Subject: Small indoor quadcopter for next autumn

Hello,

We sell toys under our own brand and have them made under contract. For next autumn we want a mini quadcopter with prop guards, for beginners of eight and up flying in living rooms. We expect to sell 200,000 a year. It will fly with the 2.4 GHz handset we already have.

It has to fit a box recess 75 mm square and 22 mm deep, propellers on, and weigh no more than 16 g. The rating agreed for our range is 3.7 V and 5.2 W in hover, with about four minutes (0.07 h) of hovering on a charge. We would like lift of at least 1.5 times its weight, so that a beginner can catch a fall, and control out to 30 m in the open.

Beginners fly into walls. If it meets a flat wall at 1 m/s, the propellers must not touch the wall and nothing should break. If a propeller is blocked, the motors must stop by themselves. Propellers do get lost, so a parent must be able to change one by hand and see which kind goes where. The pilot must also be able to tell front from rear in a dim room.

It charges from our existing 5 V lead, which ends in a two-way Molex PicoBlade 51021 plug with 1.25 mm pitch. The lead has no charging electronics in it. The toy must pass EN 71-1 and EN 62115, and the battery must not be reachable without a tool.

Our target is 5 US dollars ex works for the aircraft alone, without handset, lead or box. How you make it and who supplies you is up to you.

Kind regards,
Product manager, flying toys

# The design

**What 75 mm and 5.2 W allow**

I start with the span. Two neighbouring propellers need a gap between them, and each needs a guard outside its tips. With 2 mm between discs and 2.6 mm from blade tip to the guard's outer face, the width is four propeller radii plus 7.2 mm. At 75 mm that allows 33.9 mm propellers, which would save about a tenth of the ideal hover power. I take 30.5 mm instead. The craft comes to 68.2 mm, which leaves room in the recess for guards that give way in a crash. The motors then stand 23 mm from the centre on the diagonals, 32.5 mm apart.

My mass budget is 13 g. The agreed rating gives 5.2 W / 3.7 V = 1.4 A in hover, so a 100 mAh cell lasts 0.1 / 1.4 h, or 4.3 minutes. A 150 mAh cell would weigh about 1.5 g more. Hover power grows with mass to the power 1.5, so it would rise to about 6.1 W, over the rating. I stay with 100 mAh: a pouch 6 mm thick, good for 3 A steadily.

**Four drives at toy cost**

Brushless motors would last longer, but each needs three leads and a three-phase driver. At 5 dollars I choose brushed coreless motors, 6 x 12 mm, with two leads and one transistor each. The propeller goes straight on the 0.8 mm shaft, so there are no gears to make or to break.

The motor gives about 0.44 mN m per ampere and has 2.6 ohm. Hover takes about 0.11 mN m a rotor, against 0.15 rated. Full throttle takes 0.25 mN m, which is 0.57 A. That leaves 3.7 - 0.57 x 2.6 = 2.2 V of back-EMF, or about 48,000 rpm, close to the motor's rated 47,000. Stall gives 0.6 mN m at 1.4 A. Full throttle is therefore above the continuous rating and is for bursts only. Four motors then draw about 2.3 A, inside the cell's 3 A.

Thrust and torque both follow speed squared, so full thrust is about 13 x 0.25 / 0.11 = 30 g, or 2.3 times the weight. Blades this small are hard to predict, and a pessimistic figure is 16 g. This needs a thrust stand.

The diagonal pairs turn the same way, so the reaction torques cancel.

**A board that reaches every motor**

A small board in the middle would need wiring out to every arm. Instead the circuit board reaches every motor: an X of 0.8 mm FR4, 41.8 mm across, with a ring round each motor. It carries the lights out to the arm ends, and two thin shells clamp it. The lower shell holds the motors, and the board stiffens the arms.

The stack sets the height. The tub's underside is 0.85 mm above the floor and its wall is 0.95 mm, so the cell lies from 1.8 to 7.8 mm. The board starts at 9.2 mm. A 2 mm foam pad fills the 1.4 mm between, squeezed by 30%, which holds the cell and gives way when it swells. The charge socket on the board is 3.5 mm high and needs a small hood in the dome. The hubs end at 19.8 mm.

**Guards that meet the wall first**

Full rings would add up to 79 mm of rail to each guard. At 1.9 mm² of ABS that is up to 0.16 g each, 0.6 g in all, spent on inner sides that never meet a flat wall. I use four arcs of 99 degrees. Between them they cover every horizontal direction.

The rail's outer radius is 17.85 mm against 15.25 mm for the blade tip. The blades turn at 17.8 mm height, while the middle of the rail is centred at 12.7 mm. On a diagonal, a craft tilted by about 30 degrees could reach the wall with a blade. Straight-ahead flight is the common case, and there the contact falls near the rail ends. I raise those by more than 3 mm toward the blades, which takes the angle to about 60 degrees.

Each rail is 1.1 mm wide and 2 mm high, on two spokes that flare into the motor pod. Separate guards would be replaceable but would add four pieces and four joints, so the guards are moulded with the top shell.

**Moulding and closing the shells**

At 200,000 a year both shells are injection moulded in ABS, with main walls of 0.9 to 0.95 mm. To hold the tool cost down, neither mould has slides. The parting of the top shell climbs along spokes and rails.

Four 1.2 x 5 mm screws enter from below, 14.2 mm out on each arm, and pull the top shell's bosses onto the board. A load on a guard acts far outside the screws and would pry the pod open. So each pod also has a lug that snaps under a loop on the lower shell, catching by 0.3 mm. Steel reaches the loop's underside through the gap below it. The screws also keep the battery behind a tool.

The top shell is metallised and lacquered red. The metallising must be a non-conductive kind, or it would screen the antenna.

Propellers are PA6, which our moulder fills at 0.55 mm over the middle of the blade. Three flats in the hub, 0.76 mm across, grip the shaft over 2 mm. That is short enough for fingers to pull the propeller off. White propellers go in front and black at the rear. A small pip under each blade of the clockwise ones matches a pip under their arms.

**Leads, charging and radio**

Each motor's leads pass under the can, rise between the two inner feet, and come through a slot in the lower shell and a notch in the board's ring. They are soldered from above. Plugs would cost money and mass, and no lead crosses a moving joint.

Since the lead brings plain 5 V, the charger sits on the board and fills the cell at 0.1 A. The slide switch feeds only the controller's regulator, at 40 mA. With it off, pull-downs keep the motor transistors off. The controller watches the cell current and is to stop all four motors within 0.2 s if a propeller is blocked.

The antenna is a 27 mm wire standing over the board under the dome. It is left unmatched to save parts, and I estimate about 45 m in free space. Blue lights in front and red at the rear show the heading.

**Assembly and repair**

The motors are pressed into the lower shell, where three crush ribs grip each can. The cell and its pad follow, then the finished board goes down over the cans. The motor leads are soldered, and the cell's last. The top shell snaps on, the screws go in, and the propellers are pressed on with each motor backed up from below. A parent can change a propeller. A motor or cell needs a soldering iron.

**Check against the brief**

The model that follows does not yet have the changes to the blades and guards called for below, and they hold up its release.

- Recess: met, 68.2 mm square and 19.8 mm high against 75 and 22. The wider guards called for below must still go in with some play.
- Mass: not yet shown. The 13 g is a budget, against 16 allowed. Bought parts take 8.8 g. The moulded parts, the board with its components and the leads have to be added up, with the changed guards.
- 3.7 V and 5.2 W in hover: to be tested. At 0.11 mN m each motor takes 0.25 A, so four of them with lights and electronics draw about 1.1 A before friction and losses, against the 1.4 A allowed.
- Four minutes: 4.3 by calculation, but only if the whole 100 mAh is used. The usable charge at 1.4 A has to be read from the cell's discharge curve, and if it is less, the hover current must come down. To be tested.
- Lift of 1.5 times the weight: to be tested with the changed blades and guards. I calculate 2.3, but the pessimistic 16 g would give only 1.2. In that case the propellers or motors must change.
- Your 2.4 GHz handset: not yet shown. The radio must speak its protocol, which I have to ask you for.
- 30 m range: to be tested.
- Propellers off a flat wall: to be tested at 1 m/s. A level craft has 2.6 mm to spare before the guard bends. On a diagonal the blades stay clear only up to about 30 degrees of tilt. The controller is therefore to limit the tilt to 15 degrees, which would leave 1.3 mm for the bending of the guard. That limit still has to be written into the firmware. The test must show whether that is enough.
- Nothing breaks at 1 m/s: missed by calculation, and still to be tested. A free rail end is the weak spot. With a section modulus of 0.31 mm³, 40 MPa and an 8 mm lever it yields at about 1.6 N. At 1 m/s the craft carries 6.5 mJ. If two rail ends stop it like springs within 2.6 mm, each sees about 2.5 N. A hard crash can bend or break a guard, and a new one means a new top shell. To survive 1 m/s, springier spokes must hold the rails nearer their ends, and the rails must stand further out, for which the recess leaves 3.4 mm a side. The spokes, and a travel that keeps the rails out of the blades, have to be worked out and will cost some mass.
- Stop when blocked: to be tested with the firmware.
- Propeller change by hand, with kinds marked: provided for. The pull-off force is to be tested.
- Front told from rear: met, by blue and red lights.
- Charging from your lead: provided for by the socket and the charger on the board. So small a connector is not made for daily plugging, so its wear is to be tested. Its rated mating life must also be compared with the charges expected. If it falls short, the lead needs a tougher plug, and that would be your decision.
- Battery behind a tool: met, by four screws.
- EN 71-1 and EN 62115: missed as drawn, and still to be tested. The guards are open above and do not keep fingers out. The blades must therefore be safe to touch at full speed, with blunt edges and a softer plastic that still grips the shaft. The edge radius and the plastic have to be worked out and proven on a test finger, perhaps at some cost in lift.
- 5 dollars: not costed, which must be done from suppliers' quotes before release. Brushed motors, a board that reaches every motor, soldered leads, moulds without slides and guards in one piece with the shell all serve it.
- Next autumn: open, until the changes, tools and tests have a schedule.

design.py (build123d, millimetres) builds the pieces and their assembly, and ends with product, the parts list, where each made piece names the folder of its shop programs. Its other words: bodies: what moves as one, the first standing still; joins: how the copies of a body hold; joints: a tree, each at 0 in the pose drawn; holds_by: the pair that keeps a setting, or hand, or load; stops: copies that meet at the end of a range; cables: drawn only; order: each copy with the way it comes from, and how far; show: about six seconds of the product at work; yearly: how many are made in a year; spec: the ratings, loads, sizes and flows of such a product; drives: what moves each axis; balances: it walks, flies, swims or balances.

FILE: design.py
"""Nano quadcopter with arc guards. +y is forward, +x is its right side, and the feet stand on z = 0."""
import functools
import math

from build123d import *


# Layout. An arm's own frame has x along the arm, and its origin on the floor under the motor.
ARM = 23  # centre to motor axis
CORNERS = ("front left", "front right", "rear right", "rear left")
ARM_ANGLES = (135, 45, -45, -135)
PROP_ANGLES = (47, -34, 49, -47)
SPINS = (-1, 1, -1, 1)  # seen from above: 1 anticlockwise, -1 clockwise
WAIST = 10.25  # half the body's width
SIDE_R = 17  # the four concave sides
SIDE_CENTRE = WAIST + SIDE_R
POD_R = 4.5
WALL = 0.9  # the least that ABS fills
SCREW_AT = 14.2  # along each arm
BOARD_Z, BOARD_T = 9.2, 0.8
SEAM = BOARD_Z + BOARD_T
LEAD_IN = 0.3
PLAY = 0.2  # between mouldings and what they hold

# Top shell
CROWN = ((0, 15), (7, 14.6), (14, 13.6), (21, 12.9))  # radius, height; it rises with the hood's roof
SHOULDER = (6, 5)  # quarter ellipse from the rim: inward, upward
SHOULDER_BLEND = 1.5
DOME_WALL = 0.95
POD_BULGE = ((POD_R, SEAM), (4.42, 11.7), (4.2, 13.2))  # radius, height
POD_SHOULDER = 13.75
POD_BLEND = 0.4
COLLAR_R, COLLAR_TOP, COLLAR_HOLE, COLLAR_EDGE, COLLAR_BLEND = 3.4, 14.9, 3.7, 0.25, 0.3
POD_ROOM_R, POD_ROOM_TOP, TOP_BORE = 3.6, 11.7, 6.15
LUG_R, LUG_H, LUG_SPAN, LUG_ROUND = 5.25, 0.6, 50, 3.2  # the catch under each clip; it is a crescent, so that it lifts the clip at its middle
LUG_RAMP = 0.35  # height of its lead-in
HOOD_W, HOOD_TOP, HOOD_FACE, HOOD_BACK, HOOD_EDGE = 5.7, 14.65, -9.85, -3, 0.25  # over the charge socket; its roof is a full wall thick
EAR_W, EAR_TOP, EAR_FACE, EAR_BACK, EAR_EDGE = 9, 13.7, -9.7, -7, 0.6  # the low steps beside the hood
RECESS_D, RECESS_FLOOR, RECESS_EDGE = 1.8, 12.4, 0.15  # the tips of the screws show in these
BOSS_D, THREAD_HOLE, RIB = 2.8, 0.95, 0.7  # the bosses stand on the board

# Guards
GUARD_R, GUARD_Z = 17.3, 12.7  # middle of the rail
RAIL_W, RAIL_H = 1.1, 2
RAIL_HALF = 49.5  # degrees from the arm to each tip
RISE_FROM, RISE_TO, RISE = 22, 54, 3.8  # the rail's ends climb on an S between these angles
SPOKE_H, SPOKE_L, SPOKE_ROUND = 1.75, 16, 0.5  # the spoke ends deep in the wall of the pod
SPOKE = (  # at even steps from the rail: width toward the other spoke, width away from it, height added on top
    (0.6, 0.6, 0), (0.6, 0.6, 0), (0.6, 0.6, 0), (0.6, 0.6, 0), (0.65, 0.62, 0.05), (0.7, 0.65, 0.1), (0.85, 0.7, 0.2), (1.35, 0.75, 0.25), (1.9, 0.45, 0))
SPOKE_AT, SPOKE_SPREAD = 21.6, 12  # degrees from the arm: of its end on the rail, of its own line
SPOKE_ROOT_R, SPOKE_BLEND = 4.65, 0.45

# Lower shell
BELLY, BELLY_EDGE = 6.9, 1.2  # underside of the arms
BILGE = (1.7, 2.7)  # quarter ellipse from the rim: inward, downward
CUP_BULGE = ((POD_R, BOARD_Z), (4.33, 7.9), (3.8, 6.7))  # radius, height
LOWER_BORE, GRIP_L, FEET_BORE = 6.05, 1.6, 5.9  # seat of the motor; the feet close in with their draft and spring on the can
CRUSH_BORE, CRUSH_W, CRUSH_ANGLES = 5.8, 0.3, (0, 105, -105)  # three crush ribs between the feet grip the can
FOOT_AT, FOOT_D, FOOT_TIP_D, FOOT_ROUND = 3.2, 2.05, 1.85, 0.7
TUB_L, TUB_W, TUB_Z, TUB_DRAFT = 20.4, 18.4, 0.85, 0.6
TUB_WALL, TUB_EDGE, TUB_END = 0.95, 2.3, 1.8  # its wall; the radii of its long lower edges, and round its ends
NICHE_W, NICHE_TOP = 7.4, 4.2  # in the front lower edge; a wall behind it follows the cell and covers it
CLIP_IN, CLIP_OUT, CLIP_TOP, CLIP_ROOT = 4.95, 5.85, 11.7, 7.5  # the band is a full wall thick
CLIP_SPAN, CLIP_OPEN = 102, 80  # degrees: over the posts, between them; the lug strains the band by under 3% as it passes
CLIP_UNDER = SEAM + LUG_H + PLAY
CLIP_BLEND = 0.2  # at the root of each post
LIGHT_W, LIGHT_H, LIGHT_DEEP = 3.6, 1, 1.8  # window for the LED
SCREW_SEAT, COUNTERBORE, CLEAR_D = 7.6, 2.4, 1.35  # the screws go in from below
BULKHEAD = 3.4  # the web across each arm on which the board lies
LEAD_SLOT_W, LEAD_SLOT_END = 2, 5.1
PIP_D, PIP_H, PIP_ON_ARM, PIP_ON_BLADE = 1, 0.3, 16.6, 3  # marks under the clockwise propellers and under their arms

# Control board
BOARD_PROUD = 0.15  # beyond the shells
RING_R, RING_BLEND = POD_R + BOARD_PROUD, 1
RING_HOLE, BOARD_HOLE = 6.2, 1.5  # the four motors locate the board; the screws pass it
KEYHOLE_D, KEYHOLE_AT = 1.8, 3.3  # each motor's leads come up through this notch in its ring
LED_AT = 3.9  # outward from the motor axis
MOTOR_PAD_AT, MOTOR_PAD_PITCH, MOTOR_PAD_HOLE = 6.6, 1.5, 0.7  # inward from the motor axis
CELL_PADS, CELL_PAD_HOLES = ((-8.4, 4.5), (-8.5, -4.3), (-6.8, -4.2)), (1, 1, 0.7)  # plus, minus, thermistor
ANTENNA_PADS, ANTENNA_HOLE = ((8.3, 4), (-5.2, -4.3)), 0.6  # feed, and the unplated hole that steadies its far end
ANTENNA_D, ANTENNA_Z, ANTENNA_BEND = 0.4, 12.6, 1.5

# Propeller; its origin is the foot of the hub
HUB_Z, HUB_H, HUB_D, STEM_D, STEM_H = 14.8, 5, 3, 2.85, 2.3
HUB_DOME, HUB_TOP_D = 1.2, 1.4
HUB_BORE, HUB_GRIP = 0.88, 0.76  # three flats, sized to 0.01 by a ground core pin, grip the 0.8 shaft
HUB_TAPER = 1.9  # the long lead-in leaves 2 of grip, so that fingers pull the propeller off
DIMPLE_D, DIMPLE_DEEP = 0.8, 0.4  # sinks the scar of the gate
BLADE_Z, CAMBER = 3, 0.05  # height of the chords above the foot; camber as a share of the chord
BLADE_SECTION = ((0, 0), (0.02, 0.33), (0.12, 0.62), (0.3, 0.9), (0.5, 1), (0.7, 1), (0.88, 0.8), (0.97, 0.45), (1, 0))  # shares of chord and thickness
BLADE = (  # radius, chord, angle, thickness; the blades are as thin as nylon fills
    (0.5, 2.3, 22, 0.8), (2.5, 2.9, 22, 0.7), (4.5, 3.8, 21, 0.6), (6.5, 4.5, 20, 0.55),
    (8.5, 4.8, 18.5, 0.55), (10.5, 4.6, 17, 0.55), (12.3, 3.95, 15.5, 0.5), (13.7, 3.05, 14, 0.45),
    (14.6, 2.1, 13, 0.35), (15.05, 1.25, 12.5, 0.3), (15.25, 0.45, 12.5, 0.2))

# Coreless motor 6 x 12; its origin is the front face of the can
MOTOR_D, MOTOR_L, MOTOR_TOP, CAN_EDGE = 6, 12, 13.8, 0.4
MOTOR_FOOT = MOTOR_TOP - MOTOR_L
SHAFT_D, SHAFT_OUT, NOSE = 0.8, 4.5, 0.5
HUB_DEEP = MOTOR_TOP + SHAFT_OUT - HUB_Z  # the shaft's end stops on the floor of the bore
CAN_WALL, HOLDER_D, HOLDER_L, SLEEVE_D, SLEEVE_L = 0.2, 2.2, 8.2, 1.6, 1.5
MAGNET_D, MAGNET_L = 4.4, 7.4
CUP_IN, CUP_OUT, CUP_L, CUP_FOOT = 4.7, 5.3, 8, -9.2
COMMUTATOR_D, COMMUTATOR_L, DISC_T = 1.4, 1.4, 0.7
CAP_Z, CAP_FLOOR, CAP_H, CAP_BORE = -11.6, 0.7, 2, 4.8
BRUSH_WIRE, BRUSH_AT, BRUSH_L = 0.15, 1.8, 2.4
MOTOR_LEAD, MOTOR_LEAD_PITCH, LEAD_BEND, LEAD_LOW = 0.5, 0.6, 1.5, 1.45  # the leads pass close under the can

# Pouch cell 601617 at its largest; the protection board lies folded on the sealed edge at its left end
CELL_T, CELL_W, CELL_L = 6, 16, 17
CELL_Z, CELL_SIDE_R, CELL_EDGE = TUB_Z + TUB_WALL, 2.9, 1
SEAL_L, SEAL_W, SEAL_T = 2, 10, 0.3
PROTECTION_L, PROTECTION_W, PROTECTION_H = 2.6, 12, 3
PACK_L = CELL_L - SEAL_L + PROTECTION_L
POUCH_L, POUCH_X = CELL_L - SEAL_L, PROTECTION_L / 2  # the filled part, and its middle
CELL_LEADS, CELL_LEAD_SHIFT = (0.7, 0.7, 0.4), 2.5
PAD_L, PAD_W, PAD_T, PAD_CORNER = POUCH_L, 13, 2, 1  # soft foam over the whole pouch; the board squeezes it by 30%

# Charge socket, with the outline and pins of a Molex PicoBlade 53048-0210; its origin is the middle of its lower front edge
SOCKET_W, SOCKET_L, SOCKET_H, SOCKET_FACE = 4.25, 5.5, 3.5, -9.8
MOUTH_W, MOUTH_H, MOUTH_DEEP, SOCKET_PITCH = 3.05, 2.45, 3.4, 1.25  # takes a two-way Molex PicoBlade 51021 plug
SOCKET_FLOOR, SOCKET_SLIT, SOCKET_PIN, SOCKET_PIN_AT, SOCKET_HOLE = 0.3, 0.4, 0.32, 4.45, 0.55
PIN_BACK, ROOF_BACK, KEYWAY_DEEP, KEYWAY_H = 0.3, 0.8, 0.3, 0.8
PIN_TAIL = 0.05  # clipped flush after soldering

# Slide switch under the board, for the land pattern of a C&K PCM12; its origin is the middle of its upper front edge
SWITCH_L, SWITCH_W, SWITCH_H, SWITCH_FACE = 6.7, 2.6, 1.4, -10
LEGS_AT, LEG_W, LEG_L, LEG_T = (2.25, -0.75, -2.25), 0.4, 0.9, 0.15  # off, common, on
TABS_AT, TAB_SPAN, LAND_SPAN, LAND_ROOM = (0.2, 2.4), 7.7, 8.3, 0.6  # fixing tabs; their lands and solder
PEG_PITCH, PEG_AT, PEG_D, PEG_L, PEG_HOLE = 3, 1.27, 0.75, 0.5, 0.9
KNOB_W, KNOB_T, KNOB_OUT, SWITCH_TRAVEL = 1.35, 0.8, 1.8, 1.5
SLIDER_L, SLIDER_W, SLIDER_AT, SLIDER_PLAY = 3, 1.4, 0.3, 0.06

LED_L, LED_W, LED_H = 1, 0.5, 0.45  # 0402
SCREW_D, SCREW_L, SCREW_PITCH, HEAD_D, HEAD_H = 1.2, 5, 0.4, 2.2, 0.7
CROSS = (1.4, 0.35, 0.45)  # recess, size 00

ARMS = [Rot(0, 0, angle) * Pos(ARM, 0, 0) for angle in ARM_ANGLES]
SCREWS = [Rot(0, 0, angle) * Pos(SCREW_AT, 0, 0) for angle in ARM_ANGLES]
UP = (Align.CENTER, Align.CENTER, Align.MIN)
DOWN = (Align.CENTER, Align.CENTER, Align.MAX)
AHEAD = (Align.CENTER, Align.MIN, Align.MIN)


def sector(inner, outer, low, high, span):
    """A piece of a ring about z, centred on +x."""
    with BuildPart() as ring:
        with BuildSketch(Plane.XZ.rotated((0, 0, -span / 2))) as section:
            with Locations((inner, low)):
                Rectangle(outer - inner, high - low, align=Align.MIN)
        revolve(section.sketch, Axis.Z, span)
    return ring.part


def tube(inner, outer, low, length):
    with BuildPart() as part:
        with Locations((0, 0, low)):
            Cylinder(outer / 2, length, align=UP)
            Cylinder(inner / 2, length, align=UP, mode=Mode.SUBTRACT)
    return part.part


def side_scoop(rim, inward, rise, inset):
    """What one concave side takes from a shell: a quarter ellipse from the rim, turned about the side's centre."""
    with BuildPart() as scoop:
        with BuildSketch(Plane.XZ) as section:
            with Locations((0, rim + rise / 2)):
                Rectangle(SIDE_R + inward, abs(rise) + 1, align=(Align.MIN, Align.CENTER))
            with Locations((SIDE_R + inward, rim)):
                Ellipse(inward - inset, abs(rise) - inset, mode=Mode.SUBTRACT)
        revolve(section.sketch, Axis.Z)
    return scoop.part


@functools.cache
def canopy(inset=0):
    """The X-shaped dome of the top shell without its pods; with an inset, the room under it."""
    reach = CROWN[-1][0]
    with BuildPart() as dome:
        with BuildSketch(Plane.XZ.rotated((0, 0, 90))):
            with BuildLine():
                top = Spline([(r, z - inset) for r, z in CROWN], tangents=((1, 0), (1, -0.05)))
                Polyline(top @ 1, (reach, SEAM), (0, SEAM), top @ 0)
            make_face()
        revolve(axis=Axis.Z)
        with PolarLocations(SIDE_CENTRE, 4):
            add(side_scoop(SEAM, *SHOULDER, inset), mode=Mode.SUBTRACT)
        crown = max(dome.faces(), key=lambda face: face.bounding_box().max.Z)
        fillet([e for e in crown.outer_wire().edges() if e.length > WAIST], SHOULDER_BLEND - inset)
    return dome.part


def rail_height(angle):
    share = min(max((abs(angle) - RISE_FROM) / (RISE_TO - RISE_FROM), 0), 1)
    return GUARD_Z + RISE * (1 - math.cos(math.pi * share)) / 2


def rail_point(angle):
    return Vector(GUARD_R, 0, rail_height(angle)).rotate(Axis.Z, angle)


def spoke_plane(side):
    """Square to a spoke at its end on the rail; x is up, and the normal points back to the pod."""
    way = Vector(-1, 0, 0).rotate(Axis.Z, side * SPOKE_SPREAD)
    return Plane(rail_point(side * SPOKE_AT), x_dir=(0, 0, 1), z_dir=way)


def spoke_stations(side):
    """For each row of SPOKE: a plane in the middle of its width, the width, and the height added."""
    step = SPOKE_L / (len(SPOKE) - 1)
    return [(Plane(spoke_plane(side).location * Pos(0, side * (outer - inner) / 2, k * step)), inner + outer, added)
            for k, (inner, outer, added) in enumerate(SPOKE)]


@functools.cache
def guard():
    """One rail with round, raised tips on its two spokes, which flare into the pod; in the arm's frame."""
    tip = math.degrees(RAIL_H / 2 / GUARD_R)
    stations = [((RAIL_HALF - tip) * k / 10, 1) for k in range(11)]
    stations += [(RAIL_HALF - tip + tip * math.sqrt(1 - size ** 2), size) for size in (0.95, 0.8, 0.55, 0.25)]
    with BuildPart() as part:
        for angle, size in [(-a, s) for a, s in stations[:0:-1]] + stations:
            way = rail_point(angle + 0.1) - rail_point(angle - 0.1)
            with BuildSketch(Plane(rail_point(angle), x_dir=Vector(1, 0, 0).rotate(Axis.Z, angle), z_dir=way)):
                SlotOverall(RAIL_H * size, RAIL_W * size, rotation=90)
        loft()
        for side in (1, -1):
            for plane, width, added in spoke_stations(side):
                with BuildSketch(plane), Locations((added / 2, 0)):
                    RectangleRounded(SPOKE_H + added, width, SPOKE_ROUND)
            loft()
            fillet(part.edges(Select.NEW), SPOKE_BLEND)
    return part.part


@functools.cache
def spoke_roots():
    """The webs that run from each spoke down to the rim of the pod."""
    with BuildPart() as webs:
        for side in (1, -1):
            for plane, width, _ in spoke_stations(side)[-3:]:
                with BuildSketch(plane):
                    Rectangle(GUARD_Z - SEAM, width + 0.1, align=(Align.MAX, Align.CENTER))
            loft(ruled=True)
        Cylinder(SPOKE_ROOT_R, GUARD_Z, align=UP, mode=Mode.INTERSECT)
    return webs.part


@functools.cache
def pod_cap():
    with BuildPart() as cap:
        with BuildSketch(Plane.XZ) as section:
            with BuildLine():
                bulge = ThreePointArc(*POD_BULGE)
                shoulder = TangentArc(bulge @ 1, (COLLAR_R + 0.1, POD_SHOULDER), tangent=bulge % 1)
                Polyline(shoulder @ 1, (COLLAR_R, COLLAR_TOP), (0, COLLAR_TOP), (0, SEAM), bulge @ 0)
            make_face()
            fillet(section.vertices().sort_by_distance(shoulder @ 1)[0], COLLAR_BLEND)
        revolve(axis=Axis.Z)
        fillet(cap.edges().group_by(Axis.Z)[-1], COLLAR_EDGE)
    return cap.part


@functools.cache
def motor_seat():
    """The room in a pod cap: a funnel, the bore for the can, the stop above it and the hole for the hub."""
    bore, hole, stop = TOP_BORE / 2, COLLAR_HOLE / 2, MOTOR_TOP + PLAY
    with BuildPart() as seat:
        with BuildSketch(Plane.XZ):
            Polygon((0, SEAM), (POD_ROOM_R, SEAM), (POD_ROOM_R - 0.05, POD_ROOM_TOP), (bore, POD_ROOM_TOP + 2 * LEAD_IN),
                    (bore, stop - CAN_EDGE), (bore - CAN_EDGE, stop), (hole, stop),
                    (hole, COLLAR_TOP), (0, COLLAR_TOP), align=None)
        revolve(axis=Axis.Z)
    return seat.part


@functools.cache
def lug():
    """The catch on the outside of a pod cap, with a ramp below."""
    with BuildPart() as catch:
        with Locations((LUG_R - LUG_ROUND, 0, SEAM)):
            Cone(LUG_ROUND - LEAD_IN, LUG_ROUND, LUG_RAMP, align=UP)
            with Locations((0, 0, LUG_RAMP)):
                Cylinder(LUG_ROUND, LUG_H - LUG_RAMP, align=UP)
        add(sector(POD_ROOM_R, CLIP_OUT, BOARD_Z, CLIP_TOP, LUG_SPAN), mode=Mode.INTERSECT)
    return catch.part


def top_room():
    """The room under the dome, less the screw bosses and their ribs, which clamp the board."""
    with BuildPart() as room:
        add(canopy(DOME_WALL))
        with Locations(SCREWS):
            Box(RIB, 2 * POD_R, COLLAR_TOP, align=UP, mode=Mode.SUBTRACT)
            Cylinder(BOSS_D / 2, COLLAR_TOP, align=UP, mode=Mode.SUBTRACT)
    return room.part


def socket_window():
    with BuildPart() as window:
        with Locations((0, SOCKET_FACE - 1, SEAM)):
            Box(SOCKET_W + 2 * PLAY, SOCKET_L + 1 + PLAY, SOCKET_H + PLAY, align=AHEAD)
    return window.part


@functools.cache
def make_top_shell():
    with BuildPart() as hood:
        for width, top, face, back, edge in ((HOOD_W, HOOD_TOP, HOOD_FACE, HOOD_BACK, HOOD_EDGE), (EAR_W, EAR_TOP, EAR_FACE, EAR_BACK, EAR_EDGE)):
            with BuildSketch(Plane.XZ.offset(-face)) as section:
                with Locations((0, SEAM)):
                    Trapezoid(width + 0.1, top - SEAM, 89, align=(Align.CENTER, Align.MIN))
                fillet(section.vertices().group_by(Axis.Y)[-1], edge)
            extrude(amount=face - back)
    with BuildPart() as shell:
        add(canopy())
        with Locations(ARMS):
            add(pod_cap())
        joints = shell.edges(Select.NEW)
        fillet([e for e in joints if (e @ 0.5).Z > SEAM + 0.1], POD_BLEND)
        add(hood.part)
        with Locations(ARMS):
            add(guard())
            add(spoke_roots())
            add(lug())
        add(top_room(), mode=Mode.SUBTRACT)
        with Locations(ARMS):
            add(motor_seat(), mode=Mode.SUBTRACT)
        add(socket_window(), mode=Mode.SUBTRACT)
        with Locations(SCREWS), Locations((0, 0, RECESS_FLOOR)):
            Cylinder(RECESS_D / 2, COLLAR_TOP - RECESS_FLOOR, align=UP, mode=Mode.SUBTRACT)
        fillet(shell.edges(Select.NEW), RECESS_EDGE)
        with Locations(SCREWS), Locations((0, 0, SEAM)):
            Cylinder(THREAD_HOLE / 2, RECESS_FLOOR - SEAM, align=UP, mode=Mode.SUBTRACT)
            Cone(CLEAR_D / 2, THREAD_HOLE / 2, LEAD_IN, align=UP, mode=Mode.SUBTRACT)
    return shell.part


@functools.cache
def tray(inset=0):
    """The shallow X of the lower shell without its pods; with an inset, the room in it."""
    with BuildPart() as part:
        with Locations((0, 0, BOARD_Z)):
            Cylinder(CROWN[-1][0], BOARD_Z - BELLY - inset, align=DOWN)
        with PolarLocations(SIDE_CENTRE, 4):
            add(side_scoop(BOARD_Z, BILGE[0], -BILGE[1], inset), mode=Mode.SUBTRACT)
        fillet([e for e in part.edges().group_by(Axis.Z)[0] if e.length > WAIST], BELLY_EDGE - inset)
    return part.part


@functools.cache
def tub(inset=0):
    """The cell's tub; with an inset, the room in it."""
    with BuildPart() as part:
        with BuildSketch(Plane.XY.offset(BOARD_Z)):
            Rectangle(TUB_L - 2 * inset, TUB_W - 2 * inset)
        extrude(amount=BOARD_Z - TUB_Z - inset, dir=(0, 0, -1), taper=TUB_DRAFT)
        fillet(part.edges().group_by(Axis.Z)[0].filter_by(Axis.X), TUB_EDGE - inset)
        ends = part.faces().sort_by(Axis.X)
        fillet([e for end in (ends[0], ends[-1]) for e in end.edges() if e.center().Z < BOARD_Z - WALL], TUB_END - inset)
    return part.part


@functools.cache
def pod_cup():
    """The lower half of a pod with its four feet and its loop clip, in the arm's frame."""
    foot = CUP_BULGE[-1][1]
    with BuildPart() as peg:
        Cone(FOOT_TIP_D / 2, FOOT_D / 2, CUP_BULGE[1][1] + 0.2, align=UP)
        fillet(peg.edges().group_by(Axis.Z)[0], FOOT_ROUND)
    with BuildPart() as clip:
        with BuildSketch(Plane.XZ.rotated((0, 0, -CLIP_SPAN / 2))) as section:
            Polygon((POD_ROOM_R, CLIP_ROOT), (POD_R - 0.5, CLIP_ROOT), (CLIP_OUT + 0.05, BOARD_Z - 0.3), (CLIP_OUT + 0.05, BOARD_Z),
                    (CLIP_OUT, CLIP_TOP - 0.1), (CLIP_OUT - 0.1, CLIP_TOP), (CLIP_IN + PLAY, CLIP_TOP), (CLIP_IN, CLIP_TOP - LEAD_IN),
                    (CLIP_IN - 0.05, BOARD_Z), (POD_ROOM_R, BOARD_Z), align=None)
            fillet(section.vertices().sort_by_distance((CLIP_IN, BOARD_Z))[0], CLIP_BLEND)
        revolve(axis=Axis.Z, revolution_arc=CLIP_SPAN)
        add(sector(MOTOR_D / 2, CLIP_OUT + 1, foot, CLIP_UNDER, CLIP_OPEN), mode=Mode.SUBTRACT)
    with BuildPart() as cup:
        with BuildSketch(Plane.XZ):
            with BuildLine():
                bulge = ThreePointArc(*CUP_BULGE)
                Polyline(bulge @ 1, (0, foot), (0, BOARD_Z), bulge @ 0)
            make_face()
        revolve(axis=Axis.Z)
        with PolarLocations(FOOT_AT, 4, 45):
            add(peg.part)
        add(clip.part)
    return cup.part


@functools.cache
def motor_well():
    """The room in a pod cup: a funnel, then the bore with its crush ribs, down to the ledges on the feet."""
    bore, crest, floor = LOWER_BORE / 2, CRUSH_BORE / 2, BELLY + WALL + 0.3
    with BuildPart() as rib:
        with BuildSketch(Plane.XZ):
            Polygon((crest, 0), (POD_R, 0), (POD_R, floor), (bore, floor), (crest, floor - LEAD_IN), align=None)
        extrude(amount=CRUSH_W / 2, both=True)
    with BuildPart() as well:
        with BuildSketch(Plane.XZ):
            Polygon((0, MOTOR_FOOT), (FEET_BORE / 2, MOTOR_FOOT), (bore, floor - GRIP_L), (bore, floor), (POD_ROOM_R - 0.1, floor + 2 * LEAD_IN),
                    (POD_ROOM_R - 0.05, BOARD_Z), (0, BOARD_Z), align=None)
        revolve(axis=Axis.Z)
        with Locations([Rot(0, 0, angle) for angle in CRUSH_ANGLES]):
            add(rib.part, mode=Mode.SUBTRACT)
    return well.part


@functools.cache
def lower_notches():
    """What is open to the seam: the four light windows, and the notch for the switch with a step for its tabs."""
    with BuildPart() as notches:
        with Locations(ARMS):
            with Locations((LED_AT, 0, BOARD_Z)):
                Box(LIGHT_DEEP, LIGHT_W, LIGHT_H, align=DOWN)
        for width, deep in ((SWITCH_L, SWITCH_H + PLAY), (LAND_SPAN, LAND_ROOM)):
            with Locations((0, SWITCH_FACE - 1, BOARD_Z - deep)):
                Box(width + 2 * PLAY, SWITCH_W + 1 + PLAY, deep, align=AHEAD)
    return notches.part


def lower_room():
    with BuildPart() as room:
        add(tray(WALL))
        with Locations(SCREWS):
            Box(BULKHEAD, 2 * POD_R, SEAM, align=UP, mode=Mode.SUBTRACT)
    return room.part


def niche(inset=0):
    """The scoop in the tub's front lower edge; with an inset, the scoop and its wall."""
    with BuildPart() as scoop:
        with BuildSketch(Plane.YZ):
            with Locations((CELL_W / 2 - CELL_SIDE_R, CELL_Z + CELL_SIDE_R)):
                with Locations((0, NICHE_TOP + inset / 3 - CELL_Z - CELL_SIDE_R)):
                    Rectangle(TUB_W / 2, NICHE_TOP + inset, align=(Align.MIN, Align.MAX))
                Circle(CELL_SIDE_R + PLAY / 4 + TUB_WALL - inset, mode=Mode.SUBTRACT)
        extrude(amount=NICHE_W / 2 + inset, both=True)
    return scoop.part


def cell_room(inset=TUB_WALL):
    """The room in the tub, less the wall of the niche."""
    with BuildPart() as room:
        add(tub(inset))
        add(niche(inset), mode=Mode.SUBTRACT)
    return room.part


def lead_slot():
    """The way of a motor's leads through the floor of its arm, flared above."""
    half, floor = LEAD_SLOT_W / 2, BELLY + WALL
    side = [(half, MOTOR_FOOT), (half, floor - LEAD_IN / 2), (half + LEAD_IN, floor + 2 * LEAD_IN), (half + LEAD_IN, BOARD_Z)]
    with BuildPart() as slot:
        with BuildSketch(Plane.YZ):
            Polygon(*side, *[(-y, z) for y, z in side[::-1]], align=None)
        extrude(amount=-LEAD_SLOT_END)
    return slot.part


@functools.cache
def pip():
    """A round mark that hangs from z = 0; its root reaches into the wall above."""
    with BuildPart() as mark:
        with Locations((0, 0, -PIP_H)):
            Cone(PIP_D / 3, PIP_D / 2, PIP_H + PLAY, align=UP)
        fillet(mark.edges().group_by(Axis.Z)[0], PIP_H / 2)
    return mark.part


@functools.cache
def make_lower_shell():
    with BuildPart() as shell:
        add(tray())
        add(tub())
        with Locations(ARMS):
            add(pod_cup())
        add(lower_room(), mode=Mode.SUBTRACT)
        add(cell_room(), mode=Mode.SUBTRACT)
        add(niche(), mode=Mode.SUBTRACT)
        with Locations(ARMS):
            add(motor_well(), mode=Mode.SUBTRACT)
            add(lead_slot(), mode=Mode.SUBTRACT)
        add(lower_notches(), mode=Mode.SUBTRACT)
        with Locations(SCREWS), Locations((0, 0, SCREW_SEAT)):
            Cylinder(COUNTERBORE / 2, SCREW_SEAT - BELLY, align=DOWN, mode=Mode.SUBTRACT)
            Cylinder(CLEAR_D / 2, BOARD_Z - SCREW_SEAT, align=UP, mode=Mode.SUBTRACT)
        with Locations([Rot(0, 0, angle) * Pos(PIP_ON_ARM, 0, BELLY) for angle, way in zip(ARM_ANGLES, SPINS) if way < 0]):
            add(pip())
    return shell.part


def blade_section(chord, thickness):
    """A cambered aerofoil, from its thin trailing edge round to the leading edge at +x and back."""
    upper, lower = ([(chord * (at - 0.5), 4 * CAMBER * chord * at * (1 - at) + side * share * thickness / 2) for at, share in BLADE_SECTION] for side in (1, -1))
    return upper + lower[-2:0:-1]


@functools.cache
def hub_holes():
    """The blind bore with its three flats and its lead-in, and the dimple in the top of the hub."""
    with BuildPart() as holes:
        with BuildSketch():
            Circle(HUB_BORE / 2)
            RegularPolygon(HUB_GRIP / 2, 3, major_radius=False, mode=Mode.INTERSECT)
        extrude(amount=HUB_DEEP)
        Cone(HUB_BORE / 2 + LEAD_IN / 3, HUB_GRIP / 2 - 0.05, HUB_TAPER, align=UP)
        with Locations((0, 0, HUB_H)):
            Cylinder(DIMPLE_D / 2, DIMPLE_DEEP, align=DOWN)
    return holes.part


@functools.cache
def make_propeller_ccw():
    with BuildPart() as blade:
        for at, chord, angle, thickness in BLADE:
            with BuildSketch(Plane((at, 0, BLADE_Z), x_dir=Vector(0, 1, 0).rotate(Axis.X, angle), z_dir=(1, 0, 0))):
                with BuildLine():
                    add(Edge.make_spline([Vector(p) for p in blade_section(chord, thickness)], periodic=True, parameters=list(range(2 * len(BLADE_SECTION) - 1))))
                make_face()
        loft()
    with BuildPart() as propeller:
        with BuildSketch(Plane.XZ.rotated((0, 0, 90))):
            with BuildLine():
                side = Polyline((HUB_TOP_D / 2, HUB_H), (0, HUB_H), (0, 0), (STEM_D / 2 - 0.03, 0), (STEM_D / 2, STEM_H - 0.2),
                                (HUB_D / 2, STEM_H), (HUB_D / 2, HUB_H - HUB_DOME))
                TangentArc(side @ 1, side @ 0, tangent=(0, 1))
            make_face()
        revolve(axis=Axis.Z)
        with PolarLocations(0, 2):
            add(blade.part)
        add(hub_holes(), mode=Mode.SUBTRACT)
    return propeller.part


@functools.cache
def make_propeller_cw():
    with BuildPart() as propeller:
        add(mirror(make_propeller_ccw(), Plane.XZ, mode=Mode.PRIVATE))
        with Locations((0, 0, BLADE_Z - PLAY)), PolarLocations(PIP_ON_BLADE, 2):
            add(pip())
    return propeller.part


def motor_pads(arm):
    """Where a motor's plus and minus leads enter the board."""
    return [(arm * Pos(-MOTOR_PAD_AT, side * MOTOR_PAD_PITCH / 2)).position for side in (-1, 1)]


SOCKET_PADS = [(side * SOCKET_PITCH / 2, SOCKET_FACE + SOCKET_PIN_AT) for side in (-1, 1)]
SWITCH_PEGS = [(side * PEG_PITCH / 2, SWITCH_FACE + PEG_AT) for side in (-1, 1)]


@functools.cache
def board_outline():
    with BuildSketch() as outline:
        Circle(ARM)
        with PolarLocations(SIDE_CENTRE, 4):
            Circle(SIDE_R - BOARD_PROUD, mode=Mode.SUBTRACT)
        with Locations(ARMS):
            Circle(RING_R)
        fillet([v for v in outline.vertices() if SCREW_AT < math.hypot(v.X, v.Y) < ARM - RING_R / 2], RING_BLEND)
        with Locations(ARMS):
            Circle(RING_HOLE / 2, mode=Mode.SUBTRACT)
            with Locations((-KEYHOLE_AT, 0)):
                Circle(KEYHOLE_D / 2, mode=Mode.SUBTRACT)
    return outline.sketch


def make_control_board():
    with BuildPart() as board:
        extrude(board_outline(), BOARD_T)
        for places, size in ((SCREWS, BOARD_HOLE), ([p for arm in ARMS for p in motor_pads(arm)], MOTOR_PAD_HOLE),
                             (SOCKET_PADS, SOCKET_HOLE), (SWITCH_PEGS, PEG_HOLE), (ANTENNA_PADS, ANTENNA_HOLE),
                             *[([pad], hole) for pad, hole in zip(CELL_PADS, CELL_PAD_HOLES)]):
            with Locations(*places):
                Hole(size / 2)
    return board.part


def make_cell_pad():
    with BuildPart() as pad:
        with BuildSketch():
            RectangleRounded(PAD_L, PAD_W, PAD_CORNER)
        extrude(amount=PAD_T)
    return pad.part


# Bought parts

def make_motor_can():
    """Drawn can with the bearing holder welded into its front."""
    with BuildPart() as can:
        Cylinder(MOTOR_D / 2, MOTOR_L, align=DOWN)
        fillet(can.edges().group_by(Axis.Z)[-1], CAN_EDGE)
        with Locations((0, 0, -CAN_EDGE)):
            Cylinder(MOTOR_D / 2 - CAN_WALL, MOTOR_L, align=DOWN, mode=Mode.SUBTRACT)
        with Locations((0, 0, NOSE)):
            Cylinder(HOLDER_D / 2, HOLDER_L + NOSE, align=DOWN)
            Cylinder(SLEEVE_D / 2, HOLDER_L + NOSE, align=DOWN, mode=Mode.SUBTRACT)
    return can.part


def make_motor_magnet():
    return tube(HOLDER_D, MAGNET_D, -HOLDER_L, MAGNET_L)


def make_motor_sleeve():
    return tube(SHAFT_D + 0.04, SLEEVE_D, 0, SLEEVE_L)


def make_motor_winding():
    return tube(CUP_IN, CUP_OUT, CUP_FOOT, CUP_L)


def make_motor_commutator():
    with BuildPart() as commutator:
        with Locations((0, 0, CUP_FOOT)):
            Cylinder(CUP_IN / 2, DISC_T, align=UP)
            Cylinder(COMMUTATOR_D / 2, COMMUTATOR_L, align=DOWN)
        Cylinder(SHAFT_D / 2, MOTOR_L, align=DOWN, mode=Mode.SUBTRACT)
    return commutator.part


def make_motor_shaft():
    with BuildPart() as shaft:
        with Locations((0, 0, SHAFT_OUT)):
            Cylinder(SHAFT_D / 2, SHAFT_OUT - CAP_Z - CAP_FLOOR, align=DOWN)
        chamfer(shaft.edges().filter_by(GeomType.CIRCLE), 0.1)
    return shaft.part


BRUSH_OFF = (COMMUTATOR_D + BRUSH_WIRE) / 2


def make_motor_cap():
    with BuildPart() as cap:
        with Locations((0, 0, CAP_Z)):
            Cylinder(MOTOR_D / 2 - CAN_WALL, CAP_H, align=UP)
        with Locations((0, 0, CAP_Z + CAP_FLOOR)):
            Cylinder(CAP_BORE / 2, CAP_H, align=UP, mode=Mode.SUBTRACT)
        with Locations((BRUSH_OFF, BRUSH_AT, 0), (-BRUSH_OFF, -BRUSH_AT, 0)):
            Box(BRUSH_WIRE, 3 * BRUSH_WIRE, MOTOR_L, align=DOWN, mode=Mode.SUBTRACT)
    return cap.part


def make_motor_brush():
    """An L of fine wires: one leg stands in the cap, the other lies on the commutator."""
    height, wide = CUP_FOOT - COMMUTATOR_L / 2, 3 * BRUSH_WIRE
    with BuildPart() as brush:
        with Locations((BRUSH_OFF, BRUSH_AT, CAP_Z)):
            Box(BRUSH_WIRE, wide, height - CAP_Z, align=UP)
        with Locations((BRUSH_OFF, BRUSH_AT + wide / 2, height)):
            Box(BRUSH_WIRE, BRUSH_L, wide, align=(Align.CENTER, Align.MAX, Align.CENTER))
    return brush.part


def make_cell():
    with BuildPart() as cell:
        with Locations((POUCH_X, 0, 0)):
            Box(POUCH_L, CELL_W, CELL_T, align=UP)
        fillet(cell.edges().filter_by(Axis.X), CELL_SIDE_R)
        fillet(cell.faces().sort_by(Axis.X)[-1].edges(), CELL_EDGE)
        with Locations((POUCH_X - (POUCH_L + SEAL_L) / 2, 0, 0)):
            Box(SEAL_L, SEAL_W, SEAL_T, align=UP)
    return cell.part


def make_cell_protection():
    with BuildPart() as end:
        with Locations(((PROTECTION_L - PACK_L) / 2, 0, SEAL_T)):
            Box(PROTECTION_L, PROTECTION_W, PROTECTION_H, align=UP)
        fillet(end.faces().sort_by(Axis.X)[0].edges(), 0.4)
    return end.part


def make_socket_pin():
    height = SOCKET_FLOOR + MOUTH_H / 2
    with BuildPart() as pin:
        with Locations((0, PIN_BACK, height - SOCKET_PIN / 2)):
            Box(SOCKET_PIN, SOCKET_PIN_AT - PIN_BACK, SOCKET_PIN, align=AHEAD)
        with Locations((0, SOCKET_PIN_AT, height + SOCKET_PIN / 2)):
            Box(SOCKET_PIN, SOCKET_PIN, height + SOCKET_PIN / 2 + BOARD_T + PIN_TAIL, align=DOWN)
    return pin.part


def make_charge_socket():
    with BuildPart() as socket:
        Box(SOCKET_W, SOCKET_L, SOCKET_H, align=AHEAD)
        with Locations((0, 0, SOCKET_FLOOR)):
            Box(MOUTH_W, MOUTH_DEEP, MOUTH_H, align=AHEAD, mode=Mode.SUBTRACT)
        with Locations((0, 0, SOCKET_FLOOR + MOUTH_H / 2)):
            Box(MOUTH_W + 2 * KEYWAY_DEEP, MOUTH_DEEP, KEYWAY_H, align=AHEAD, mode=Mode.SUBTRACT)  # keyways for the plug's ribs
        with Locations((0, 0, SOCKET_FLOOR)):
            Box(MOUTH_W, ROOF_BACK, SOCKET_H, align=AHEAD, mode=Mode.SUBTRACT)
        Box(SOCKET_SLIT, MOUTH_DEEP, SOCKET_FLOOR, align=AHEAD, mode=Mode.SUBTRACT)
        with GridLocations(SOCKET_PITCH, 0, 2, 1):
            add(make_socket_pin(), mode=Mode.SUBTRACT)
    return socket.part


def make_switch_body():
    with BuildPart() as body:
        with Locations((0, 0, -SWITCH_H)):
            Box(SWITCH_L, SWITCH_W, SWITCH_H, align=AHEAD)
        with Locations([(x, SWITCH_W, -LEG_T) for x in LEGS_AT]):
            Box(LEG_W, LEG_L, LEG_T, align=AHEAD)
        with Locations([(0, y, 0) for y in TABS_AT]):
            Box(TAB_SPAN, LEG_W, LEG_T, align=DOWN)
        with Locations((0, PEG_AT, 0)), GridLocations(PEG_PITCH, 0, 2, 1):
            Cylinder(PEG_D / 2, PEG_L, align=UP)
        with Locations((0, 0, -(SWITCH_H + KNOB_T + SLIDER_PLAY) / 2)):
            Box(KNOB_W + SWITCH_TRAVEL + 2 * SLIDER_PLAY, SLIDER_AT, KNOB_T + SLIDER_PLAY, align=AHEAD, mode=Mode.SUBTRACT)
            with Locations((0, SLIDER_AT - SLIDER_PLAY / 2, 0)):
                Box(SLIDER_L + SWITCH_TRAVEL, SLIDER_W + SLIDER_PLAY, KNOB_T + SLIDER_PLAY, align=AHEAD, mode=Mode.SUBTRACT)
    return body.part


def make_switch_knob():
    with BuildPart() as knob:
        with Locations((0, -KNOB_OUT, -(SWITCH_H + KNOB_T) / 2)):
            Box(KNOB_W, KNOB_OUT + SLIDER_AT, KNOB_T, align=AHEAD)
        fillet(knob.edges().filter_by(Axis.Z).group_by(Axis.Y)[0], 0.2)
        with Locations((0, SLIDER_AT, -(SWITCH_H + KNOB_T) / 2)):
            Box(SLIDER_L, SLIDER_W, KNOB_T, align=AHEAD)
    return knob.part


def make_antenna():
    """A quarter wave of stiff wire: an L that stands on two legs, as high over the board as the dome allows. Only the feed is soldered."""
    (x0, y0), (x1, y1) = ANTENNA_PADS
    height = ANTENNA_Z - BOARD_Z
    with BuildPart() as antenna:
        with BuildLine():
            way = FilletPolyline((x0, y0, 0), (x0, y0, height), (x1, y0, height), (x1, y1, height), (x1, y1, 0), radius=ANTENNA_BEND)
        with BuildSketch(), Locations((x0, y0)):
            Circle(ANTENNA_D / 2)
        sweep(path=way)
    return antenna.part


def make_led():
    """It hangs under the board."""
    with BuildPart() as led:
        Box(LED_W, LED_L, LED_H / 3, align=DOWN)
        Box(LED_W, LED_L - 0.4, LED_H, align=DOWN)
    return led.part


def make_screw():
    with BuildPart() as screw:
        Cylinder(HEAD_D / 2, HEAD_H, align=UP)
        fillet(screw.edges().group_by(Axis.Z)[-1], 0.3)
        with Locations((0, 0, HEAD_H)):
            with PolarLocations(0, 2, angular_range=180):
                Box(*CROSS, align=DOWN, mode=Mode.SUBTRACT)
        Cylinder(SCREW_D / 2, SCREW_L, align=DOWN)
        chamfer(screw.edges().group_by(Axis.Z)[0], 0.25)
    return screw.part

MOTORS = [arm * Pos(0, 0, MOTOR_TOP) for arm in ARMS]
PROPS = [Pos(arm.position) * Pos(0, 0, HUB_Z) * Rot(0, 0, angle) for arm, angle in zip(ARMS, PROP_ANGLES)]
LEDS = [arm * Pos(LED_AT, 0, BOARD_Z) for arm in ARMS]

if __name__ == "__main__":
    can, magnet, sleeve, cap, brush = make_motor_can(), make_motor_magnet(), make_motor_sleeve(), make_motor_cap(), make_motor_brush()
    shaft, winding, commutator = make_motor_shaft(), make_motor_winding(), make_motor_commutator()
    led, screw, pin = make_led(), make_screw(), make_socket_pin()
    assembly = Compound(children=[
        Location() * make_lower_shell(),  # Lower shell-1
        Location() * make_top_shell(),  # Top shell-1
        Location((0, 0, BOARD_Z)) * make_control_board(),  # Control board-1
        PROPS[0] * make_propeller_cw(),  # White propeller CW-1
        PROPS[1] * make_propeller_ccw(),  # White propeller CCW-1
        PROPS[2] * make_propeller_cw(),  # Black propeller CW-1
        PROPS[3] * make_propeller_ccw(),  # Black propeller CCW-1
        *[place * can for place in MOTORS],  # Motor can
        *[place * magnet for place in MOTORS],  # Motor magnet
        *[place * Pos(0, 0, z) * sleeve for place in MOTORS for z in (NOSE - SLEEVE_L, -HOLDER_L)],  # Motor sleeve bearing
        *[place * cap for place in MOTORS],  # Motor end cap
        *[place * Rot(0, 0, turn) * brush for place in MOTORS for turn in (0, 180)],  # Motor brush
        *[place * shaft for place in MOTORS],  # Motor shaft
        *[place * winding for place in MOTORS],  # Motor winding
        *[place * commutator for place in MOTORS],  # Motor commutator
        Location((0, 0, CELL_Z)) * make_cell(),  # Cell-1
        Location((0, 0, CELL_Z)) * make_cell_protection(),  # Cell protection board-1
        Location((POUCH_X, 0, CELL_Z + CELL_T)) * make_cell_pad(),  # Cell pad-1
        Location((0, SOCKET_FACE, SEAM)) * make_charge_socket(),  # Charge socket-1
        *[Location((x, SOCKET_FACE, SEAM)) * pin for x, _ in SOCKET_PADS],  # Socket pin
        Location((0, SWITCH_FACE, BOARD_Z)) * make_switch_body(),  # Switch body-1
        Location((-SWITCH_TRAVEL / 2, SWITCH_FACE, BOARD_Z)) * make_switch_knob(),  # Switch knob-1
        Location((0, 0, BOARD_Z)) * make_antenna(),  # Antenna-1
        *[place * led for place in LEDS[:2]],  # Blue LED
        *[place * led for place in LEDS[2:]],  # Red LED
        *[place * Pos(0, 0, SCREW_SEAT) * Rot(180, 0, 0) * screw for place in SCREWS],  # Screw
    ])

MOTOR = "0612 brushed coreless motor for nano quadcopters, 3.7 V 0.6 A, 47000 rpm, with two leads"
CELL = "lithium polymer pouch cell 601617, 3.7 V, 100 mAh, 30 C steady, 60 C burst, 1 C charge, with protection board that trips at 7 A, 10k thermistor and three leads"
SOCKET = "charge socket, 2 pins at 1.25 mm, right angle, 1 A"
SWITCH = "slide switch SPDT, 6.7 x 2.6 x 1.4, with two pegs, 1.5 mm travel, 6 V 0.3 A"
PROP_NAMES = ("White propeller CW-1", "White propeller CCW-1", "Black propeller CW-1", "Black propeller CCW-1")
NUMBERS = (1, 2, 3, 4)
TOP_SPEED = 47000 * 6  # degrees a second
X, Z, BELOW = (1, 0, 0), (0, 0, 1), (0, 0, -1)


def stator(k):
    return [f"Motor can-{k}", f"Motor magnet-{k}", f"Motor end cap-{k}",
            *(f"Motor {part}-{2 * k - n}" for part in ("sleeve bearing", "brush") for n in (1, 0))]


def rotor(k):
    return [f"Motor shaft-{k}", f"Motor winding-{k}", f"Motor commutator-{k}"]


def through(place, *steps):
    """A cable's way on the airframe, from points and directions in the frame of that place."""
    return [["airframe", list((place * Pos(point)).position), list((place * Pos(way)).position - place.position)] for point, way in steps]


def motor_lead(arm, side, colour):
    """Out of the end cap, close under the can, up between the inner feet and through the ring's notch, and over a loop of slack into its hole."""
    y, start, centre, out = side * MOTOR_LEAD_PITCH / 2, MOTOR_TOP + CAP_Z, LEAD_LOW + LEAD_BEND, MOTOR_D / 2 - CAN_WALL / 2
    slope = math.acos((centre - start) / LEAD_BEND)
    rise, hole = 2 * LEAD_BEND - MOTOR_PAD_AT, side * MOTOR_PAD_PITCH / 2
    return {"d": MOTOR_LEAD, "finish": f"{colour} plastic", "through": through(
        arm, ((LEAD_BEND * math.sin(slope) - out, y, start), (-math.cos(slope), 0, -math.sin(slope))), ((-out, y, LEAD_LOW), (-1, 0, 0)),
        ((-out - LEAD_BEND, y, centre), Z), ((rise, y, BOARD_Z), Z), ((rise, y, SEAM), Z),
        ((rise - LEAD_BEND, (y + hole) / 2, SEAM + LEAD_BEND), (-2 * LEAD_BEND, hole - y, 0)),
        ((-MOTOR_PAD_AT, hole, SEAM), BELOW), ((-MOTOR_PAD_AT, hole, BOARD_Z), BELOW))}


def cell_lead(pad, size, colour):
    x, y = pad
    return {"d": size, "finish": f"{colour} plastic", "through": through(
        Location(), ((x, y - math.copysign(CELL_LEAD_SHIFT, y), CELL_Z + SEAL_T + PROTECTION_H), Z), ((x, y, BOARD_Z), Z), ((x, y, SEAM), Z))}


def spin(*turns):
    """How far each rotor has turned, in its own direction."""
    return {f"{corner} rotor": 360 * n * way for corner, n, way in zip(CORNERS, turns, SPINS)}


product = {
    "name": "Nano quadcopter with propeller guards",
    "yearly": 200000,
    "pieces": {
        "Top shell": {"folder": "top_shell", "material": "ABS", "finish": "#b3121d paint"},  # non-conductive vacuum metallising under red lacquer, which lets the radio through
        "Lower shell": {"folder": "lower_shell", "material": "ABS", "finish": "white plastic"},
        "White propeller CW": {"folder": "propeller_cw", "material": "PA6", "finish": "white plastic"},
        "White propeller CCW": {"folder": "propeller_ccw", "material": "PA6", "finish": "white plastic"},
        "Black propeller CW": {"folder": "propeller_cw", "material": "PA6", "finish": "black plastic"},
        "Black propeller CCW": {"folder": "propeller_ccw", "material": "PA6", "finish": "black plastic"},
        "Control board": {"folder": "control_board", "material": "FR4", "finish": "white plastic"},  # white solder mask
        "Cell pad": {"folder": "cell_pad", "material": "foam", "finish": "black foam"},
        "Motor can": {"bought": MOTOR, "material": "steel, nickel plated", "finish": "nickel", "grams": 0.48},
        "Motor magnet": {"bought": MOTOR, "material": "neodymium magnet", "finish": "blackened steel", "grams": 0.55},
        "Motor sleeve bearing": {"bought": MOTOR, "material": "sintered bronze", "finish": "bronze", "grams": 0.014},
        "Motor end cap": {"bought": MOTOR, "material": "PA6", "finish": "black plastic", "grams": 0.03},
        "Motor brush": {"bought": MOTOR, "material": "silver alloy wire", "finish": "gold", "grams": 0.002},
        "Motor shaft": {"bought": MOTOR, "material": "stainless steel 420", "finish": "steel", "grams": 0.06},
        "Motor winding": {"bought": MOTOR, "material": "enamelled copper", "finish": "copper", "grams": 0.18},
        "Motor commutator": {"bought": MOTOR, "material": "silver segments in resin", "finish": "brass", "grams": 0.02},
        "Cell": {"bought": CELL, "material": "foil pouch, lithium polymer", "finish": "aluminium", "grams": 2.8},
        "Cell protection board": {"bought": CELL, "material": "circuit board under polyimide tape", "finish": "#d9a21b plastic", "grams": 0.2},
        "Charge socket": {"bought": SOCKET, "material": "PA6", "finish": "#efe6da plastic", "grams": 0.06},
        "Socket pin": {"bought": SOCKET, "material": "brass", "finish": "nickel", "grams": 0.006},
        "Switch body": {"bought": SWITCH, "material": "zinc steel", "finish": "zinc steel", "grams": 0.06},  # a steel frame on a nylon base
        "Switch knob": {"bought": SWITCH, "material": "PA6", "finish": "#b5603c plastic", "grams": 0.008},
        "Antenna": {"bought": "antenna wire for 2.4 GHz, 27 mm, solid, insulated, formed", "material": "copper", "finish": "white plastic", "grams": 0.015},
        "Blue LED": {"bought": "LED 0402 blue, 3 V 10 mA", "material": "epoxy", "finish": "#2a5cff plastic", "grams": 0.0005},
        "Red LED": {"bought": "LED 0402 red, 2 V 10 mA", "material": "epoxy", "finish": "#ff2a1a plastic", "grams": 0.0005},
        "Screw": {"bought": "thread-forming screw for plastics 1.2 x 5, pan head 2.2, cross recess", "material": "steel", "finish": "nickel", "grams": 0.05,
                  "threads": [{"male": True, "d": SCREW_D, "pitch": -SCREW_PITCH, "from": [0, 0, 0], "to": [0, 0, -SCREW_L]}]},
    },
    "bodies": {
        "airframe": ["Lower shell-1"],
        **{f"{corner} propeller": [*rotor(k), name] for k, corner, name in zip(NUMBERS, CORNERS, PROP_NAMES)},
        "knob": ["Switch knob-1"],
    },
    "joins": [
        ["Top shell-1", "Lower shell-1", "snap"],
        ["Cell pad-1", "Cell-1", "glue"],  # the foam is sticky on this face only
        ["Cell protection board-1", "Cell-1", "glue"],  # welded to the tabs and taped on by the cell's maker
        *[[f"Motor can-{k}", "Lower shell-1", "press"] for k in NUMBERS],
        *[[name, f"Motor shaft-{k}", "press"] for k, name in zip(NUMBERS, PROP_NAMES)],
        *[[part, "Control board-1", "solder"] for part in
          ("Socket pin-1", "Socket pin-2", "Switch body-1", "Antenna-1", "Blue LED-1", "Blue LED-2", "Red LED-1", "Red LED-2")],
    ],
    "joints": [
        *[{"name": f"{corner} rotor", "type": "hinge", "on": "airframe", "moves": f"{corner} propeller", "at": list(place.position), "axis": Z}
          for corner, place in zip(CORNERS, MOTORS)],
        # 0 is on, the other end is off; the switch's own detent keeps either
        {"name": "power switch", "type": "slide", "on": "airframe", "moves": "knob", "at": [0, SWITCH_FACE, BOARD_Z - SWITCH_H / 2], "axis": X,
         "range": [0, SWITCH_TRAVEL], "holds_by": ["Switch knob-1", "Switch body-1"]},
    ],
    "stops": [{"joint": "power switch", "at": end, "between": ["Switch knob-1", "Switch body-1"]} for end in (0, SWITCH_TRAVEL)],
    # Direct drive. Estimated: 0.44 mN m an ampere and 2.6 ohm; hover takes 0.11 mN m, full throttle 0.25 mN m at 0.6 A, a stall 1.4 A
    "drives": [{"joint": f"{corner} rotor", "by": [f"Motor can-{k}", f"Motor shaft-{k}"], "rated": 0.00015, "peak": 0.0006, "speed": TOP_SPEED}
               for k, corner in zip(NUMBERS, CORNERS)],
    "balances": True,
    # Rails
    #   VBAT  3.7 V from the cell (3 A steady, 6 A for 2 s) by its leads to J2: motors 4 x 0.6 A at full throttle and 4 x 1.4 A at a start, LEDs 4 x 6 mA.
    #         Board and leads carry 6 A. The cell's protection board opens at 7 A, on a short circuit only, and resets itself
    #   VSW   VBAT through SW1 when on, 40 mA: regulator U4. No motor current passes SW1
    #   USB   5 V, 0.1 A at the socket J1: charger U5, which fills the cell at 1 C to 4.2 V and reads its thermistor by the third lead.
    #         The rear left light glows while it charges, goes out when the cell is full, and blinks at a fault
    #   +3V0  from U4 (200 mA): controller U1, gyro and accelerometer U2, radio U3 with the antenna wire at J7
    # Drives
    #   front left, front right, rear right, rear left: low-side MOSFETs Q1 to Q4 (5 A) with flyback diodes, two leads each from J3 to J6
    #   U1 reads the cell's current at the shunt R17 and holds it to 3 A. A blocked propeller draws more than its throttle asks: U1 stops all four within 0.2 s
    #   No brakes or encoders: the loop closes on U2. SW1 is the stop: without +3V0 the pull-downs hold Q1 to Q5 off
    "cables": [
        *[motor_lead(arm, side, colour) for arm, way in zip(ARMS, SPINS)
          for side, colour in zip((-1, 1), ("white", "black") if way > 0 else ("red", "blue"))],
        *[cell_lead(*lead) for lead in zip(CELL_PADS, CELL_LEADS, ("red", "black", "yellow"))],
    ],
    "order": [
        {"put": ["Lower shell-1"]},
        *[{"put": stator(k) + rotor(k), "from": Z, "travel": 12} for k in NUMBERS],  # pressed down to its ledges, with its leads standing in the slot
        {"put": ["Cell-1", "Cell protection board-1"], "from": Z, "travel": 10},
        {"put": ["Cell pad-1"], "from": Z, "travel": 5},
        {"group": "electronics", "steps": [
            {"put": ["Control board-1"]},
            {"put": ["Blue LED-1", "Blue LED-2", "Red LED-1", "Red LED-2"], "from": BELOW, "travel": 5},
            {"put": ["Switch body-1", "Switch knob-1"], "from": BELOW, "travel": 5},
            {"put": ["Charge socket-1", "Socket pin-1", "Socket pin-2"], "from": Z, "travel": 5},
            {"put": ["Antenna-1"], "from": Z, "travel": 5}]},
        {"put": ["@electronics"], "from": Z, "travel": 15},  # over the cans; all leads are then soldered from above, the cell's last
        {"put": ["Top shell-1"], "from": Z, "travel": 15},
        {"put": [f"Screw-{k}" for k in NUMBERS], "from": BELOW, "travel": 12},
        {"put": list(PROP_NAMES), "from": Z, "travel": 8},  # each motor is backed up from below
    ],
    "show": [
        {"move": {"power switch": SWITCH_TRAVEL}, "seconds": 0.4},
        {"move": {"power switch": 0}, "seconds": 0.4},
        {"light": True, "seconds": 0.4},
        {"move": spin(1.75, 1.75, 1.75, 1.75), "seconds": 1.2},  # run up
        {"move": spin(6.6, 6.6, 6.6, 6.6), "seconds": 1.4, "steady": True},  # climb
        {"move": spin(9.8, 9.8, 11.4, 11.4), "seconds": 1.2, "steady": True},  # pitch forward
        {"move": spin(15, 13, 17, 15), "seconds": 1.2, "steady": True},  # yaw
    ],
    "spec": {"grams": 13, "size": [68, 68, 19.8], "volts": 3.7, "watts": 5.2, "run_hours": 0.07},
}
